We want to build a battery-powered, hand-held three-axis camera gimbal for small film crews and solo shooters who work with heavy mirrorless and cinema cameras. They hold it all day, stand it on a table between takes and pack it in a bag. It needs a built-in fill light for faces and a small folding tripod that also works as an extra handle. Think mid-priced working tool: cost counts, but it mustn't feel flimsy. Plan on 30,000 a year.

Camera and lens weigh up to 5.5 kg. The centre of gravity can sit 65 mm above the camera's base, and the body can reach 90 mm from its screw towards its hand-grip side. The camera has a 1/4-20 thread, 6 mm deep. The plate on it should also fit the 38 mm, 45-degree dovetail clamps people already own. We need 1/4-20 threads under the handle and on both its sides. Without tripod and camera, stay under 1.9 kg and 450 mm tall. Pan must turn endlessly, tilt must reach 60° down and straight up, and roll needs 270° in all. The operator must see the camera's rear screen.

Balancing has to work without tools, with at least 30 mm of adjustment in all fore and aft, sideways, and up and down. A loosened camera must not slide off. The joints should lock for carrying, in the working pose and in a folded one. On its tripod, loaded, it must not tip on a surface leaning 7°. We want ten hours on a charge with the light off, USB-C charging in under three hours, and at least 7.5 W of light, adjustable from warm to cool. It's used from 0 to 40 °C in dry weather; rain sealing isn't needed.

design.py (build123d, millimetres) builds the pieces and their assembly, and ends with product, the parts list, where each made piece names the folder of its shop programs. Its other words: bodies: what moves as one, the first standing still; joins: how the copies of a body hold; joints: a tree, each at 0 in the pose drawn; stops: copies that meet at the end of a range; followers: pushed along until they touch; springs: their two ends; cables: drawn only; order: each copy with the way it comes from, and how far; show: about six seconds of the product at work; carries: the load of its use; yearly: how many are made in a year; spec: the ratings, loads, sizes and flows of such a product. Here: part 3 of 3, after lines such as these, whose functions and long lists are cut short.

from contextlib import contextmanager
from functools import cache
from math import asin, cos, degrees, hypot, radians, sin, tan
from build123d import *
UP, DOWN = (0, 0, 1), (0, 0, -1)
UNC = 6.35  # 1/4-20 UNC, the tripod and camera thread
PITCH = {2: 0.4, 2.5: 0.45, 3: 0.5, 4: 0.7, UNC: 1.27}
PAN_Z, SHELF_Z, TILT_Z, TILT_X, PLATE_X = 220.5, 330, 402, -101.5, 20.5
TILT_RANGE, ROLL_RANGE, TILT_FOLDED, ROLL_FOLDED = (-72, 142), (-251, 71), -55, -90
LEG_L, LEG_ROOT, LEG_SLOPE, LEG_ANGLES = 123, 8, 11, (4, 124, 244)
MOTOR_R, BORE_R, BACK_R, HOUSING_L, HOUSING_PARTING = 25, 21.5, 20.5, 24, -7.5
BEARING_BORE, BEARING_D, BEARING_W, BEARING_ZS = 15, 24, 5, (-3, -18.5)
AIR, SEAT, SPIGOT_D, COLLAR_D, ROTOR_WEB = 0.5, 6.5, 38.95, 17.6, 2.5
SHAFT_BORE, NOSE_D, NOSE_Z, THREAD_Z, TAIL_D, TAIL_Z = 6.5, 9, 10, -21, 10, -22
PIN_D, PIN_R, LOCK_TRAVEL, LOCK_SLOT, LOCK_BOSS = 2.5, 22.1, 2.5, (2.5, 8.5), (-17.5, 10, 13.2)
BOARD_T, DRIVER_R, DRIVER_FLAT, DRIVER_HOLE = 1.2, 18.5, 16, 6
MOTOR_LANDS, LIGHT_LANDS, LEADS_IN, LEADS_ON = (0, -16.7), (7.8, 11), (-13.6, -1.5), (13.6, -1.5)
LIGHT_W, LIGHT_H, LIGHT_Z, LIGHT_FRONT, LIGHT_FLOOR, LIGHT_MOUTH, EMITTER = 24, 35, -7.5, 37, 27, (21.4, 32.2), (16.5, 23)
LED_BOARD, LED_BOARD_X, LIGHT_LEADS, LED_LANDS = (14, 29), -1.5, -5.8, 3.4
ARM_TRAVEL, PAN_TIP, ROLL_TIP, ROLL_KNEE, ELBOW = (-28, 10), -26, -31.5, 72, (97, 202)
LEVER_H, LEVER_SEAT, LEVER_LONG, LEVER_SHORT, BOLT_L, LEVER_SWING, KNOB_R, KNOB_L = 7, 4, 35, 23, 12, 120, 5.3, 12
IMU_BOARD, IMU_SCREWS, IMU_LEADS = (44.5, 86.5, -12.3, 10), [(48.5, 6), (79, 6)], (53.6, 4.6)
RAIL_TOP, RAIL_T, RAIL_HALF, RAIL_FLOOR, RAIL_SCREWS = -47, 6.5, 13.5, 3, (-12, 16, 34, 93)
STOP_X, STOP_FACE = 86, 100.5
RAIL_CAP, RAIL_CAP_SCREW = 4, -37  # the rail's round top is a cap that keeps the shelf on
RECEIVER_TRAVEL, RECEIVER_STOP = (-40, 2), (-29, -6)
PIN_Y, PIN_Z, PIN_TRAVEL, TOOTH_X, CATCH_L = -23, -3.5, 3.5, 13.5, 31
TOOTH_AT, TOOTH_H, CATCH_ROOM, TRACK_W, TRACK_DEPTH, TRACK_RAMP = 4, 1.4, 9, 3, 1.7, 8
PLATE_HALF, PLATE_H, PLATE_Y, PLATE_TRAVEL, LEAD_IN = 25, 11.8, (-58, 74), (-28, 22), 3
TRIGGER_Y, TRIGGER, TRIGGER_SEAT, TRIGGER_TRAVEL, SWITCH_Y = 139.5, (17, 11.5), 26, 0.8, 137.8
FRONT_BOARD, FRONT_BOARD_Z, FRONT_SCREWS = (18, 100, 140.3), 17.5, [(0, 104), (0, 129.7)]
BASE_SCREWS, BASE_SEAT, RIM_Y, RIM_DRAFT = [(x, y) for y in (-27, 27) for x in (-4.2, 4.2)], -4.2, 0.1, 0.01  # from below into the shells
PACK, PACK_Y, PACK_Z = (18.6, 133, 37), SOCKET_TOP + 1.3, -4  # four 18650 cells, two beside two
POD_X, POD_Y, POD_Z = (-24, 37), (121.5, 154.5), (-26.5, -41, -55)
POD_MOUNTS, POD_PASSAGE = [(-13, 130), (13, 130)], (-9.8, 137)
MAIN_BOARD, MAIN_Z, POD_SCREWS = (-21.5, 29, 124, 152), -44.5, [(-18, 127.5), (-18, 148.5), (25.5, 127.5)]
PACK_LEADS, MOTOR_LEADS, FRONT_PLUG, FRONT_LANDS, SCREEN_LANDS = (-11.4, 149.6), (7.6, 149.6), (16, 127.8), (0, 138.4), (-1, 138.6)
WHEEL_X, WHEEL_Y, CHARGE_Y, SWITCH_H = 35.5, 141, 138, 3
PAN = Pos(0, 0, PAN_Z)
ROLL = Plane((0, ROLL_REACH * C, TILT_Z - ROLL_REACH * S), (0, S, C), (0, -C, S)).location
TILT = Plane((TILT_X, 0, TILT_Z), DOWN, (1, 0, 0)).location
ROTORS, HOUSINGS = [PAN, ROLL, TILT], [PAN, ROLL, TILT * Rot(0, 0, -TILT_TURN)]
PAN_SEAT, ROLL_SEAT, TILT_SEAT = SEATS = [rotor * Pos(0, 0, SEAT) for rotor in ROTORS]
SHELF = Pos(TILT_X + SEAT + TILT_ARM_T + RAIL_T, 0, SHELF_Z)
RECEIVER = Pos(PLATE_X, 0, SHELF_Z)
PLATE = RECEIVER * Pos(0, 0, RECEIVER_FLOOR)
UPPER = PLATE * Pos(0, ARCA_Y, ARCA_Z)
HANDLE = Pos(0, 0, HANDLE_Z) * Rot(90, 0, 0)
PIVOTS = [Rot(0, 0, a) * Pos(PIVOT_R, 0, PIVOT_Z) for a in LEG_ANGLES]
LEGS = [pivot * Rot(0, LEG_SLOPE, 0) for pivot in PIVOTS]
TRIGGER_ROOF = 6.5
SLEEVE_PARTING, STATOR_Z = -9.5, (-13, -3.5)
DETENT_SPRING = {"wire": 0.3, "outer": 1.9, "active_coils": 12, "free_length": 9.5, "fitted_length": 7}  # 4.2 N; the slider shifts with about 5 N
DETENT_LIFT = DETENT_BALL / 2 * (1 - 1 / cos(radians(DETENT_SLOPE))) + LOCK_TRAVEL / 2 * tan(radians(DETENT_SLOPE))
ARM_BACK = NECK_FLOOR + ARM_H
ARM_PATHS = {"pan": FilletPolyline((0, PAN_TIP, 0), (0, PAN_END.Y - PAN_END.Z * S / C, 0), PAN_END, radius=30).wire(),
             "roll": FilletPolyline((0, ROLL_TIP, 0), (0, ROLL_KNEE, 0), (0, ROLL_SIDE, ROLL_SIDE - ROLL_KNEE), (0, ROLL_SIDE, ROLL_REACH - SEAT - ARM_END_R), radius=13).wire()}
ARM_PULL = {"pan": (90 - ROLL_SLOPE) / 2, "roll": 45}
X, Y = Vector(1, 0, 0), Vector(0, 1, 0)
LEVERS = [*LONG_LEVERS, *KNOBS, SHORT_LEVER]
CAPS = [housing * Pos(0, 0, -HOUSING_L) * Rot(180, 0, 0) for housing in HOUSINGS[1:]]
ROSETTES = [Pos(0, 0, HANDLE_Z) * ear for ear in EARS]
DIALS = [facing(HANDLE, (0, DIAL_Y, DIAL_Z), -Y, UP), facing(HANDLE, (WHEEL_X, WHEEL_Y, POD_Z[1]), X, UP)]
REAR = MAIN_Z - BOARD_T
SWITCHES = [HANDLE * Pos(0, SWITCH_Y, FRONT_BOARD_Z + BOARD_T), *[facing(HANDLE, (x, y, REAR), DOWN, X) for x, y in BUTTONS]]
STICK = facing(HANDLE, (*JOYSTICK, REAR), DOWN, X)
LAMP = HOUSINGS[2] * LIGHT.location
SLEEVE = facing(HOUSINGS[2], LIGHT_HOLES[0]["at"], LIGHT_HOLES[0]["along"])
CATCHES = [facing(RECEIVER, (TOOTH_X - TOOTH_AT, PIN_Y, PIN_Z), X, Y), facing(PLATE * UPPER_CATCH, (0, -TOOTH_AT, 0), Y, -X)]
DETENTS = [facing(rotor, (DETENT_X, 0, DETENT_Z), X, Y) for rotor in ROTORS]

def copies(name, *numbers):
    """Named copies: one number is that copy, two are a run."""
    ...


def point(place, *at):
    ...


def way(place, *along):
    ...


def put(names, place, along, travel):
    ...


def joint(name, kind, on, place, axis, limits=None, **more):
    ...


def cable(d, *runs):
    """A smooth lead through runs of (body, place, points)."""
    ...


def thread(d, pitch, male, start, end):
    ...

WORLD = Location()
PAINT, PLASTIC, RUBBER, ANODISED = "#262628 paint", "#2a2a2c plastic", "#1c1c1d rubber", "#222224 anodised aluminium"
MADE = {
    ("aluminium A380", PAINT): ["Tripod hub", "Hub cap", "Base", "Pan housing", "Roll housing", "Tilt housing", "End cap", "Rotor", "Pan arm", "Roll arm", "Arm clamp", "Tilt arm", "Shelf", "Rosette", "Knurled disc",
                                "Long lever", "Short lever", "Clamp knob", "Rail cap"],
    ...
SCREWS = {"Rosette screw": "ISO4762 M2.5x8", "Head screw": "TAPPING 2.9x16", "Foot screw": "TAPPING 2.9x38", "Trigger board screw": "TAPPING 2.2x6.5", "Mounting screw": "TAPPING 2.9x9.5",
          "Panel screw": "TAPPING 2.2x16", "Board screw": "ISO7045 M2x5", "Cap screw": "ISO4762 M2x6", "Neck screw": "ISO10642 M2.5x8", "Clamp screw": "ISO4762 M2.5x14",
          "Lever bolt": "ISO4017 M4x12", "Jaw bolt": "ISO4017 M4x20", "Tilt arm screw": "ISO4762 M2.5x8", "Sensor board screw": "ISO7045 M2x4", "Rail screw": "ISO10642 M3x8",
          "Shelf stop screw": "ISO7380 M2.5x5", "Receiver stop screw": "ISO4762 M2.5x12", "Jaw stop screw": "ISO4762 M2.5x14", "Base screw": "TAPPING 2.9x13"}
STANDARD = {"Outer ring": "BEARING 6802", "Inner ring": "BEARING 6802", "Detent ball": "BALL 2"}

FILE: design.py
UNITS = [  # pieces, sold as, material, finish, grams each
    (["Stator", "Magnet ring"], "frameless brushless gimbal motor 41 x 13, bore 27, three-phase 14.8 V 2 A, 7 ohm, 0.25 Nm peak", "steel", "blackened steel", 27),
    (["Sensing magnet"], "ring magnet 15 x 10 x 1, diametral", "steel", "nickel", 1),
    (["Slip ring stator", "Slip ring rotor"], "capsule slip ring 6.4 mm, 12 ways of 1.5 A, five to each pole: 7.5 A", "PC", PLASTIC, 1),
    (["Battery pack"], "lithium-ion battery pack 4 x 18650, 14.8 V 2600 mAh, with protection board and thermistor", "steel", "#2f7fd0 plastic", 195),
    (["Switch", "Switch plunger"], "tactile push switch 4.5 x 4.5, long travel, spring return", "PA6", PLASTIC, 0.04),
    (["Front encoder", "Front encoder shaft"], "rotary encoder 9 mm with detents, right-angle, shaft 11 high", "PA6", PLASTIC, 0.5),
    (["Side encoder", "Side encoder shaft"], "rotary encoder 9 mm with detents, right-angle, shaft 3.5 high", "PA6", PLASTIC, 0.5),
    (["Joystick", "Joystick stick"], "two-axis thumb joystick 11 mm, spring-centred", "PA6", PLASTIC, 1),
    (["Touchscreen"], "touchscreen module 1.22 inch 3.3 V", "glass", "#08080c plastic", 4),
    (["USB socket"], "USB-C receptacle, 16 pins, shell 10 long", "steel", "nickel", 0.5),
    (["Locknut"], "round shaft locknut M15x0.75", "steel", "stainless steel", 2.5),
    (["Wave washer"], "wave spring washer 3.2 x 7 x 0.15, free height 0.8, 50 N at 0.5", "spring steel", "blackened steel", 0.04),
    (["Preload washer"], "wave spring washer 19 x 23.8 x 0.25, four waves, free height 1.2, 42 N at 0.8", "spring steel", "blackened steel", 0.3),
    (["Grommet"], "silicone grommet sleeve 2.45 x 1.85 x 7", "silicone", RUBBER, 0.02),
    *[([name], f"hardened dowel pin ISO 8734 {size}", "hardened steel", "stainless steel", grams)
      for name, size, grams in [("Leg pin", "3 x 18", 1), ("Lock pin", "2.5 x 12", 0.5), ("Catch tooth", "2 x 10", 0.2), ("Upper catch tooth", "2 x 6", 0.1)]],
    (["Tripod stud"], "threaded stud 1/4-20 UNC x 30", "steel", "stainless steel", 6),
    (["Camera screw"], "camera screw 1/4-20 UNC", "steel", "stainless steel", 3),
]
CARRIED = {"Camera": ("#2b2b2d plastic", 1300), "Lens": ("#232325 paint", 1000), "Lens glass": ("#2e2028 plastic", 60), "Camera button": ("#b5202a plastic", 1)}
pieces = {name: {"folder": name.lower().replace(" ", "_"), "material": material, "finish": finish} for (material, finish), names in MADE.items() for name in names}

pieces |= {name: {"bought": size, "finish": "blackened steel"} for name, size in SCREWS.items()} | {name: {"bought": size} for name, size in STANDARD.items()}
pieces |= {name: {"bought": unit, "material": material, "finish": finish, "grams": grams} for names, unit, material, finish, grams in UNITS for name in names}
pieces |= {name: {"bought": "cinema camera with lens", "prop": True, "material": "PC", "finish": finish, "grams": grams} for name, (finish, grams) in CARRIED.items()}
for name, threads in {"Locknut": thread(BEARING_BORE, 0.75, False, 0, -2.5), "Rotor": thread(BEARING_BORE, 0.75, True, THREAD_Z, BEARING_ZS[1] + 1), "Tripod stud": thread(UNC, PITCH[UNC], True, 0, 30),
                      "Camera screw": thread(UNC, PITCH[UNC], True, -2, -7.8), "Camera": thread(UNC, PITCH[UNC], False, 0, 6)}.items():
    pieces[name]["threads"] = threads
pieces["Wave washer"]["flexible"] = pieces["Preload washer"]["flexible"] = True

AXES, CARRIERS = ["pan", "roll", "tilt"], ["frame", "pan arm", "roll arm"]
CLAMPS = [  # slide, the body that carries the lever, lever, bolt
    ("pan arm", "pan", "Long lever-1", "Lever bolt-1"), ("roll arm", "roll", "Long lever-2", "Lever bolt-2"), ("receiver", "receiver", "Clamp knob-1", "Lever bolt-3"),
    ("lower plate", "receiver", "Clamp knob-2", "Lever bolt-4"), ("upper plate", "lower plate", "Clamp knob-3", "Lever bolt-5"), ("shelf", "shelf", "Short lever-1", "Jaw bolt-1")]


def fixed_parts(n):
    return [f"Stator-{n}", f"Preload washer-{n}", f"Driver board-{n}", *copies("Outer ring", 2 * n - 1, 2 * n), *copies("Board screw", 3 * n - 2, 3 * n)]


def turning_parts(n):
    return [*[f"{name}-{n}" for name in ("Rotor", "Magnet ring", "Locknut", "Sensing magnet", "Bearing spacer", "Detent spring")], *copies("Inner ring", 2 * n - 1, 2 * n)]


def clamp_parts(n):
    return [f"Arm clamp-{n}", f"Arm wedge-{n}", *copies("Clamp screw", 4 * n - 3, 4 * n)]


def arm_parts(n):
    arm, motor = AXES[n - 1].title(), AXES[n].title()
    return [f"{arm} arm-1", f"{arm} cover-1", f"Arm plug-{n}", f"{motor} housing-1", f"End cap-{n}", *copies("Neck screw", 4 * n - 3, 4 * n), *copies("Cap screw", 4 * n - 3, 4 * n), *fixed_parts(n + 1)]

bodies = {
    "frame": ["Front shell-1"],  # with the tripod, which the user can unscrew from the base
    **{f"leg {n}": [f"Leg-{n}", f"Leg pad-{n}", f"Foot-{n}"] for n in (1, 2, 3)},
    "trigger": ["Trigger-1", "Switch plunger-1"], "front dial": ["Dial-1", "Front encoder shaft-1"], "light wheel": ["Dial-2", "Side encoder shaft-1"], "joystick": ["Joystick stick-1"],
    **{f"button {n}": [f"Button-{n}", f"Switch plunger-{n + 1}"] for n in (1, 2, 3)},
    "pan": [*turning_parts(1), *clamp_parts(1), "Slip ring rotor-1"], "pan arm": arm_parts(1),
    "roll": [*turning_parts(2), *clamp_parts(2)], "roll arm": [*arm_parts(2), "Grommet-1", "LED board-1", "Light bezel-1", "Diffuser-1"],
    "tilt": [*turning_parts(3), "Tilt arm-1", *copies("Tilt arm screw", 1, 4), "Sensor board-1", *copies("Sensor board screw", 1, 2), *copies("USB socket", 1, 2),
             *copies("Port bezel", 1, 2), "Rail-1", *copies("Rail screw", 1, 4), "Shelf stop-1", "Rail cap-1", *copies("Shelf stop screw", 1, 2)],
    "shelf": ["Shelf-1", "Shelf jaw-1", "Jaw stop screw-1"], "receiver": ["Receiver-1", "Wedge-1", "Wedge-2", "Receiver stop screw-1", "Catch spring-1"], "catch pin": ["Catch pin-1", "Catch tooth-1"],
    "lower plate": ["Lower plate-1", "Upper wedge-1", "Catch spring-2"], "upper catch": ["Upper catch pin-1", "Upper catch tooth-1"],
    "upper plate": ["Upper plate-1", *copies("Camera pad", 1, 2), *[f"{name}-1" for name in CARRIED]], "camera screw": ["Camera screw-1"],
    **{f"{axis} lock": [f"Lock slider-{n}", f"Lock pin-{n}"] for n, axis in enumerate(AXES, 1)},
    **{f"{axis} detent": [f"Detent ball-{n}"] for n, axis in enumerate(AXES, 1)},
    **{f"{slide} lever": [lever, bolt] for slide, _, lever, bolt in CLAMPS},
}

# "glue" is threadlocker on stud and locknuts, retaining compound on bearings and motors, adhesive tape on pads, screen and LED board,
# and a bead of soft silicone in which the slip ring's stator floats
joins = [["Tripod stud-1", "Tripod hub-1", "glue"], ["Tripod stud-1", "Knurled disc-1", "glue"],
         ["Grip skin-1", "Front shell-1", "glue"], ["Trim-1", "Front shell-1", "glue"], ["Foam pad-1", "Base-1", "glue"],
         ["Battery pack-1", "Foam pad-1", "glue"], ["Touchscreen-1", "Control panel-1", "glue"], ["Dial-1", "Front encoder shaft-1", "glue"], ["Dial-2", "Side encoder shaft-1", "glue"],
         *[[part, "Trigger board-1", "solder"] for part in ("Switch-1", "Front encoder-1")],
         *[[part, "Main board-1", "solder"] for part in (*copies("Switch", 2, 4), "Side encoder-1", "Joystick-1", "USB socket-3")],
         ["Slip ring stator-1", "Driver board-1", "glue"], ["Slip ring rotor-1", "Rotor-1", "glue"], *[[part, "Tilt housing-1", "glue"] for part in ("Grommet-1", "LED board-1", "Light bezel-1")],
         ["Diffuser-1", "Light bezel-1", "glue"], ["Catch tooth-1", "Catch pin-1", "press"], ["Upper catch tooth-1", "Upper catch pin-1", "press"],
         *[[bolt, lever, "glue"] for _, _, lever, bolt in CLAMPS]]
for n, axis in enumerate(AXES, 1):
    housing = f"{axis.title()} housing-1"
    joins += [[f"Leg pad-{n}", f"Leg-{n}", "glue"], [f"Foot-{n}", f"Leg-{n}", "glue"], [f"Stator-{n}", housing, "glue"], [f"Magnet ring-{n}", f"Rotor-{n}", "glue"],
              [f"Locknut-{n}", f"Rotor-{n}", "glue"], [f"Sensing magnet-{n}", f"Rotor-{n}", "glue"], [f"Lock pin-{n}", f"Lock slider-{n}", "press"],
              *[[ring, housing, "glue"] for ring in copies("Outer ring", 2 * n - 1, 2 * n)], *[[ring, f"Rotor-{n}", "glue"] for ring in copies("Inner ring", 2 * n - 1, 2 * n)]]
for n, arm in enumerate(("Pan", "Roll"), 1):
    joins += [[f"{arm} cover-1", f"{arm} arm-1", "glue"], [f"Arm plug-{n}", f"{arm} arm-1", "glue"],
              [f"USB socket-{n}", "Sensor board-1", "solder"], [f"Port bezel-{n}", "Tilt arm-1", "glue"], [f"Camera pad-{n}", "Upper plate-1", "glue"]]

SHELF_DROP, SHELF_RISE = TILT_Z - STOP_FACE - (SHELF_Z - 10), TILT_Z - RAIL_TOP - RAIL_CAP - (SHELF_Z + 5)
CAMERA_OFF = {"upper plate lever": LEVER_SWING, "upper catch": PIN_TRAVEL, "upper plate": 50}


def slide(name, on, place, axis, limits, holds_by, first={}, **more):
    return joint(name, "slide", on, place, axis, limits, holds_by=holds_by, after={f"{name} lever": LEVER_SWING, **first}, **more)


joints = [
    *[joint(f"leg {n}", "hinge", "frame", place, Y, (0, 90 - LEG_SLOPE), holds_by=[f"Wave washer-{2 * n}", f"Leg-{n}"], lifted=True) for n, place in enumerate(PIVOTS, 1)],
    joint("trigger", "slide", "frame", SWITCHES[0], DOWN, (0, TRIGGER_TRAVEL)),
    joint("front dial", "hinge", "frame", DIALS[0], UP, holds_by=["Front encoder-1", "Front encoder shaft-1"]),
    joint("light wheel", "hinge", "frame", DIALS[1], UP, holds_by=["Side encoder-1", "Side encoder shaft-1"]),
    # Stick and buttons keep no setting: springs inside the bought units bring them back
    joint("joystick", "ball", "frame", STICK * Pos(0, 0, 4), UP, (-15, 15), holds_by=["Joystick-1", "Joystick stick-1"]),
    *[joint(f"button {n}", "slide", "frame", SWITCHES[n], DOWN, (0, TRIGGER_TRAVEL), holds_by=[f"Switch-{n + 1}", f"Switch plunger-{n + 1}"]) for n in (1, 2, 3)],
    # The three motors have no brake: they hold only under power, and the locks hold them without
    joint("pan", "hinge", "frame", PAN, UP, holds_by=["Stator-1", "Magnet ring-1"]),
    slide("pan arm", "pan", PAN_SEAT, Y, ARM_TRAVEL, ["Arm wedge-1", "Pan arm-1"]),
    joint("roll", "hinge", "pan arm", ROLL, UP, ROLL_RANGE, holds_by=["Stator-2", "Magnet ring-2"]),
    slide("roll arm", "roll", ROLL_SEAT, Y, ARM_TRAVEL, ["Arm wedge-2", "Roll arm-1"]),
    joint("tilt", "hinge", "roll arm", TILT, DOWN, TILT_RANGE, holds_by=["Stator-3", "Magnet ring-3"]),
    slide("shelf", "tilt", SHELF, UP, (SHELF_DROP, SHELF_RISE), ["Shelf jaw-1", "Rail-1"]),
    # The receiver needs only its own lever; its inner travel is for narrower cameras, so this one is taken off first
    slide("receiver", "shelf", RECEIVER, X, RECEIVER_TRAVEL, ["Wedge-1", "Shelf-1"], CAMERA_OFF),
    joint("catch pin", "slide", "receiver", CATCHES[0], DOWN, (0, PIN_TRAVEL)),
    # With the catch pin pressed, the lower plate passes its stop and comes out at the front
    slide("lower plate", "receiver", PLATE, Y, PLATE_TRAVEL, ["Wedge-2", "Lower plate-1"]),
    joint("upper catch", "slide", "lower plate", CATCHES[1], DOWN, (0, PIN_TRAVEL)),
    slide("upper plate", "lower plate", UPPER, X, (0, CAMERA_OFF["upper plate"]), ["Upper wedge-1", "Upper plate-1"], {"upper catch": PIN_TRAVEL}, comes_out=True),
    # The screw's thread is in the camera, which is free once the screw is out
    joint("camera screw", "screw", "upper plate", UPPER, DOWN, (0, 1440), pitch=PITCH[UNC], comes_out=True, after=CAMERA_OFF),
    *[joint(f"{axis} lock", "slide", axis, place * Pos(-PIN_R, 0, 0), DOWN, (0, LOCK_TRAVEL), holds_by=[f"Detent ball-{n}", f"Lock slider-{n}"]) for n, (axis, place) in enumerate(zip(AXES, ROTORS), 1)],
    *[joint(f"{axis} detent", "slide", axis, place, UP, (0, round(DETENT_LIFT + 0.1, 2))) for axis, place in zip(AXES, DETENTS)],
    # A third of a turn frees each slide; no stop keeps the levers from turning further
    *[joint(f"{name} lever", "screw", on, place, UP, (0, LEVER_SWING), pitch=PITCH[4]) for (name, on, _, _), place in zip(CLAMPS, LEVERS)],
]
stops = [{"joint": name, "at": at, "between": pair} for name, ats, pair in [
    *[(f"leg {n}", [0], [f"Leg-{n}", "Hub cap-1"]) for n in (1, 2, 3)],
    ("roll", ROLL_RANGE, ["Rotor-2", "Roll housing-1"]), ("tilt", TILT_RANGE, ["Rotor-3", "Tilt housing-1"]),
    ("pan arm", ARM_TRAVEL, ["Pan cover-1", "Rotor-1"]), ("roll arm", ARM_TRAVEL, ["Roll cover-1", "Rotor-2"]),
    ("shelf", [SHELF_DROP], ["Shelf-1", "Shelf stop-1"]), ("shelf", [SHELF_RISE], ["Shelf-1", "Rail cap-1"]), ("receiver", RECEIVER_TRAVEL, ["Receiver stop screw-1", "Shelf-1"]),
    ("lower plate", PLATE_TRAVEL, ["Lower plate-1", "Catch tooth-1"]), ("upper plate", [0], ["Upper plate-1", "Upper catch tooth-1"]),
    *[(f"{axis} lock", (0, LOCK_TRAVEL), [f"Lock slider-{n}", f"Rotor-{n}"]) for n, axis in enumerate(AXES, 1)]] for at in ats]


def motor_steps(n):
    axis, housing, rotor = AXES[n - 1], HOUSINGS[n - 1], ROTORS[n - 1]
    return [
        {"group": f"{axis} rotor", "steps": [{"put": [f"Rotor-{n}"]}, *[put(f"{name}-{n}", rotor, -X, 20) for name in ("Detent spring", "Detent ball", "Lock slider")],
                                             put(f"Lock pin-{n}", rotor, UP, 15), put(f"Magnet ring-{n}", rotor, DOWN, 20)]},
        {"group": f"{axis} motor", "steps": [
            {"put": [f"{axis.title()} housing-1"]}, put([f"Outer ring-{2 * n - 1}", f"Inner ring-{2 * n - 1}"], housing, UP, 15), put(f"Stator-{n}", housing, UP, 25), put(f"@{axis} rotor", housing, UP, 35),
            put(f"Bearing spacer-{n}", housing, DOWN, 30), put(f"Preload washer-{n}", housing, DOWN, 30), put([f"Outer ring-{2 * n}", f"Inner ring-{2 * n}"], housing, DOWN, 25),
            *[put(names, housing, DOWN, 25) for names in (f"Locknut-{n}", f"Sensing magnet-{n}", f"Driver board-{n}", copies("Board screw", 3 * n - 2, 3 * n))],
            *([put(["Slip ring stator-1", "Slip ring rotor-1"], housing, UP, 40)] if n == 1 else [])]}]


def arm_steps(n):
    """An arm with the motor at its end."""
    arm, seat, housing = AXES[n - 1].title(), SEATS[n - 1], HOUSINGS[n]
    lean = radians(ARM_PULL[AXES[n - 1]])
    return [*motor_steps(n + 1), {"group": f"{arm} arm", "steps": [
        {"put": [f"{arm} arm-1"]}, put(f"@{AXES[n]} motor", housing, X, 25), put(copies("Neck screw", 4 * n - 3, 4 * n), housing, UP, 12),
        put(f"{arm} cover-1", seat, (0, sin(lean), -cos(lean)), 35), put(f"Arm plug-{n}", seat, -Y, 10)]}]


def lever_steps(n):
    _, _, lever, bolt = CLAMPS[n - 1]
    return [put(lever, LEVERS[n - 1], UP, 10), put(bolt, LEVERS[n - 1], UP, 25)]


def clamp_steps(n):
    seat = SEATS[n - 1]
    return [put(f"@{AXES[n - 1].title()} arm", seat, UP, 15), put(f"Arm wedge-{n}", seat, UP, 15), put(f"Arm clamp-{n}", seat, UP, 15),
            put(copies("Clamp screw", 4 * n - 3, 4 * n), seat, UP, 20), *lever_steps(n)]


order = [
    *motor_steps(1),
    {"group": "front controls", "steps": [{"put": ["Trigger board-1"]}, put(["Switch-1", "Switch plunger-1"], HANDLE, UP, 10), put(["Front encoder-1", "Front encoder shaft-1"], HANDLE, UP, 10),
                                          put("Dial-1", DIALS[0], UP, 10)]},
    {"group": "front", "steps": [{"put": ["Front shell-1"]}, put(["Grip skin-1", "Trim-1"], HANDLE, UP, 20), put("Trigger-1", HANDLE, DOWN, 40), put("Trigger spring-1", HANDLE, DOWN, 40),
                                 put("@front controls", HANDLE, DOWN, 45), put(copies("Trigger board screw", 1, 2), HANDLE, DOWN, 30)]},
    {"group": "main board", "steps": [{"put": ["Main board-1"]}, *[put([f"Switch-{n}", f"Switch plunger-{n}"], HANDLE, DOWN, 10) for n in (2, 3, 4)], put(["Joystick-1", "Joystick stick-1"], HANDLE, DOWN, 10),
                                      put(["Side encoder-1", "Side encoder shaft-1"], HANDLE, UP, 10), put("USB socket-3", HANDLE, UP, 10), put("Dial-2", DIALS[1], UP, 10)]},
    {"group": "panel", "steps": [{"put": ["Control panel-1"]}, put("Touchscreen-1", HANDLE, DOWN, 10), put(copies("Button", 1, 3), HANDLE, UP, 15)]},
    {"put": ["Base-1"]}, put("Foam pad-1", WORLD, UP, 25), put("Battery pack-1", WORLD, UP, 25), put("@front", HANDLE, (0, 2 * RIM_DRAFT, 1), 45),
    put("Rear shell-1", HANDLE, (0, 2 * RIM_DRAFT, -1), 45), put("@pan motor", WORLD, UP, 45),
    put([*copies("Head screw", 1, 2), *copies("Foot screw", 1, 2)], HANDLE, DOWN, 45), put(copies("Base screw", 1, 4), WORLD, DOWN, 20),
    *[step for n, place in enumerate(ROSETTES, 1) for step in (put(f"Rosette-{n}", place, UP, 12), put(copies("Rosette screw", 2 * n - 1, 2 * n), place, UP, 12))],
    *[put(names, HANDLE, DOWN, 30) for names in ("Control head-1", copies("Mounting screw", 1, 2), "@main board", "@panel", copies("Panel screw", 1, 3))],
    *arm_steps(1), *clamp_steps(1), *arm_steps(2), *clamp_steps(2),
    put("Grommet-1", SLEEVE, DOWN, 22), *[put(name, LAMP, UP, 15) for name in ("LED board-1", "Diffuser-1", "Light bezel-1")],
    put("Tilt arm-1", TILT, UP, 15), put(copies("Tilt arm screw", 1, 4), TILT, UP, 15),
    {"group": "sensor", "steps": [{"put": ["Sensor board-1"]}, put(copies("USB socket", 1, 2), TILT, UP, 10)]},
    {"put": ["@sensor"], "path": [way(TILT, 0, 2.4, 0), way(TILT, 0, 0, 15)]}, put(copies("Sensor board screw", 1, 2), TILT, UP, 15), put(copies("Port bezel", 1, 2), WORLD, -Y, 10),
    # The end caps close the motors once the harness is soldered to their driver boards
    *[step for n, place in enumerate(CAPS, 1) for step in (put(f"End cap-{n}", place, UP, 15), put(copies("Cap screw", 4 * n - 3, 4 * n), place, UP, 12))],
    *[put(names, TILT, UP, 15) for names in ("Rail-1", copies("Rail screw", 1, 4), "Shelf stop-1", "Shelf stop screw-1")],
    put("Shelf-1", WORLD, UP, 135), put("Rail cap-1", WORLD, UP, 20), put("Shelf stop screw-2", TILT, UP, 15), put("Shelf jaw-1", WORLD, -Y, 15), put("Jaw stop screw-1", WORLD, DOWN, 18), *lever_steps(6),
    {"group": "receiver", "steps": [{"put": ["Receiver-1"]}, put("Wedge-1", WORLD, DOWN, 12), put("Wedge-2", WORLD, UP, 12), put("Catch spring-1", WORLD, X, 35), put("Catch pin-1", WORLD, X, 30),
                                    put("Catch tooth-1", WORLD, UP, 18)]},
    put("@receiver", WORLD, X, 70), put("Receiver stop screw-1", WORLD, Y, 15), *lever_steps(3), *lever_steps(4),
    {"group": "lower plate", "steps": [{"put": ["Lower plate-1"]}, put("Catch spring-2", WORLD, Y, 35), put("Upper catch pin-1", WORLD, Y, 30), put("Upper catch tooth-1", WORLD, UP, 15),
                                       put("Upper wedge-1", WORLD, UP, 12), *lever_steps(5)]},
    put("@lower plate", WORLD, -Y, 120) | {"aside": {name: [-PIN_TRAVEL, 0, 0] for name in bodies["catch pin"]}},
    {"group": "upper plate", "steps": [{"put": ["Upper plate-1"]}, put(copies("Camera pad", 1, 2), WORLD, UP, 5), put("Camera screw-1", WORLD, DOWN, 12)]},
    put("@upper plate", WORLD, X, 60) | {"aside": {name: [0, -PIN_TRAVEL, 0] for name in bodies["upper catch"]}},
    *[{"group": f"leg {n}", "steps": [{"put": [f"Leg-{n}"]}, put(f"Leg pad-{n}", place, UP, 5), put(f"Foot-{n}", place, DOWN, 5), put(f"Leg pin-{n}", place, Y, 20),
                                     put(f"Wave washer-{2 * n - 1}", place, Y, 8), put(f"Wave washer-{2 * n}", place, -Y, 8)]}
      for n, place in enumerate(LEGS, 1)],
    {"group": "tripod", "steps": [{"put": ["Tripod hub-1"]}, *[put(name, WORLD, UP, 35) for name in ("Tripod stud-1", "@leg 1", "@leg 2", "@leg 3", "Hub cap-1", "Knurled disc-1")]]},
    put("@tripod", WORLD, DOWN, 15), put([f"{name}-1" for name in CARRIED], WORLD, UP, 110),
]

LEAD_Z = -HOUSING_L - BOARD_T - 1.5
INTO_SHAFT = [(*LEADS_ON, LEAD_Z + 1), (9, 0, LEAD_Z), (5, 0, LEAD_Z - 0.5), (1.2, 0, LEAD_Z), (0, 0, -HOUSING_L), (0, 0, -18)]
OUT_OF_SHAFT = [(0, 0, SEAT), (0, 0.5, NOSE_Z + 0.5), (0, 5, NOSE_Z + 2.4)]
INTO_BOARD = [(LEADS_IN[0], 6, LEAD_Z), (LEADS_IN[0], 3, LEAD_Z), (*LEADS_IN, LEAD_Z + 1)]


def harness(n, start):
    """Out of a motor's hollow shaft, along its arm and into the next motor; it snakes at first, as slack for the arm's travel."""
    axis, path = AXES[n - 1], ARM_PATHS[AXES[n - 1]]
    inside = [path @ (t := at / path.length) + X.cross(path % t) * 5 + X * 5.5 * (-1) ** k * (k < 5) for k, at in enumerate(range(70, int(path.length) - 24, 10))]
    neck = [(-41, 0, 3 - ARM_BACK), (-32, 0, 3 - ARM_BACK), (-28.5, 0, -ARM_BACK), (-27.5, 0, -19.5), (-22, 0, -21.3), (-19, 2, -25), (-16.5, 5.5, LEAD_Z)]
    return cable(2.2, start, (axis, ROTORS[n - 1], OUT_OF_SHAFT), (CARRIERS[n], SEATS[n - 1], inside), (CARRIERS[n], HOUSINGS[n], neck + INTO_BOARD))


def from_head(start, offset):
    """From the main board through the passage into the handle."""
    x, y = POD_PASSAGE[0] + offset, POD_PASSAGE[1]
    return [(*start, MAIN_Z), (*start, MAIN_Z + 7), (x, y, POD_Z[0] - 4), (x, y, POD_Z[0] + 4)]

# Cores are FEP-insulated: AWG 22 for the pack's and the harness's two poles, AWG 30 for signals
cables = [  # each harness has four cores and is drawn as one lead
    *[cable(1.1, ("frame", HANDLE * Pos(0, 1.2 * k), [*from_head(PACK_LEADS, 2), (-9.5, POD_PASSAGE[1], -18.5), (-10.5, POD_PASSAGE[1], -14), (-PACK[0] / 2, POD_PASSAGE[1], -11)])) for k in (-1, 0, 1)],
    *[cable(0.6, ("frame", HANDLE * Pos(0, 0.7 * k), [*from_head(FRONT_PLUG, 0.3), (-11.5, POD_PASSAGE[1], -16), (-11.5, POD_PASSAGE[1], 6), (-8, POD_PASSAGE[1], 14)]),
            ("frame", HANDLE * Pos(2 * k, 0), [(*FRONT_LANDS, FRONT_BOARD_Z)])) for k in range(-2, 3)],
    cable(1, ("frame", HANDLE, [(*SCREEN_LANDS, REAR), (*SCREEN_LANDS, POD_Z[2] + 3)])),
    cable(2.2, ("frame", HANDLE, from_head(MOTOR_LEADS, -2.2)), ("frame", PAN, [(-13, 14, -29.5), *INTO_BOARD[1:]])),
    cable(2.2, ("frame", PAN, [*INTO_SHAFT[:3], (2.5, 0, -HOUSING_L - 2)])),
    harness(1, ("pan", PAN, [(0, 0, -4)])), harness(2, ("pan arm", ROLL, INTO_SHAFT)),
    cable(2.2, ("roll arm", HOUSINGS[2], INTO_SHAFT), ("tilt", TILT_SEAT, [(0, 0, 0), (2, 1, 4.5), (12, 5.6, 4.5), (24, 5.6, 4.5), (38, 5.6, 4.5), (48.5, 5, 4.6), (*IMU_LEADS, 2.5)])),
    cable(1.8, ("roll arm", HOUSINGS[2], [(*LIGHT_LANDS, -HOUSING_L)]),
          ("roll arm", LAMP, [(-12.3, 0, 18.4), (-9, 0, 22.8), (LIGHT_LEADS, 0, LIGHT_FLOOR), (LIGHT_LEADS, 1, LIGHT_FLOOR + 2.6), (LIGHT_LEADS, LED_LANDS, LIGHT_FLOOR + BOARD_T)])),
    *[cable(0.8, (body, place, [(0.9 * k, MOTOR_LANDS[1], STATOR_Z[0]), (0.9 * k, MOTOR_LANDS[1], -18), (1.7 * k, MOTOR_LANDS[1], -HOUSING_L)])) for body, place in zip(CARRIERS, HOUSINGS) for k in (-1, 0, 1)],
]

product = {
    "name": "Three-axis camera gimbal", "yearly": 30000, "pieces": pieces, "bodies": bodies, "joins": joins, "joints": joints, "stops": stops, "cables": cables, "order": order,
    "springs": [{"copy": "Trigger spring-1", "from": ["frame", point(SWITCHES[0], 0, 0, SWITCH_H)], "to": ["trigger", point(HANDLE, 0, SWITCH_Y, TRIGGER_SEAT + TRIGGER_ROOF)]},
                *[{"copy": f"Catch spring-{n}", "from": [body, point(place, 0, 0, -CATCH_ROOM)], "to": [pin, point(place, 0, 0, 0)]}
                  for n, (body, pin, place) in enumerate(zip(("receiver", "lower plate"), ("catch pin", "upper catch"), CATCHES), 1)],
                *[{"copy": f"Detent spring-{n}", "from": [axis, point(place, 0, 0, DETENT_SPRING["fitted_length"])], "to": [f"{axis} detent", point(place, 0, 0, 0)]}
                  for n, (axis, place) in enumerate(zip(AXES, DETENTS), 1)]],
    "followers": [{"joint": f"{axis} detent", "between": [f"Detent ball-{n}", f"Lock slider-{n}"], "toward": -1} for n, axis in enumerate(AXES, 1)],
    "carries": [{"on": ["Upper plate-1"], "newtons": 64}],
    "show": [{"move": {"trigger": TRIGGER_TRAVEL, "light wheel": 90}, "seconds": 0.4}, {"light": True, "seconds": 0.4},
             {"move": {"trigger": 0, "pan": 50, "tilt": 45}, "seconds": 1.3}, {"move": {"pan": -40, "tilt": -65, "front dial": 180}, "seconds": 1.6},
             {"move": {"pan": 0, "tilt": 0, "roll": -35}, "seconds": 1.2}, {"move": {"roll": 35}, "seconds": 1}, {"move": {"roll": 0}, "seconds": 0.7}],
    # The watts are those of balanced motors; the light takes 8.7 more
    "spec": {"volts": 14.8, "watts": 3.2, "run_hours": 12, "mates": [["Base-1", "1/4-20"], ["Rosette-1", "1/4-20"], ["Rosette-2", "1/4-20"], ["Camera screw-1", "1/4-20"]]},
}
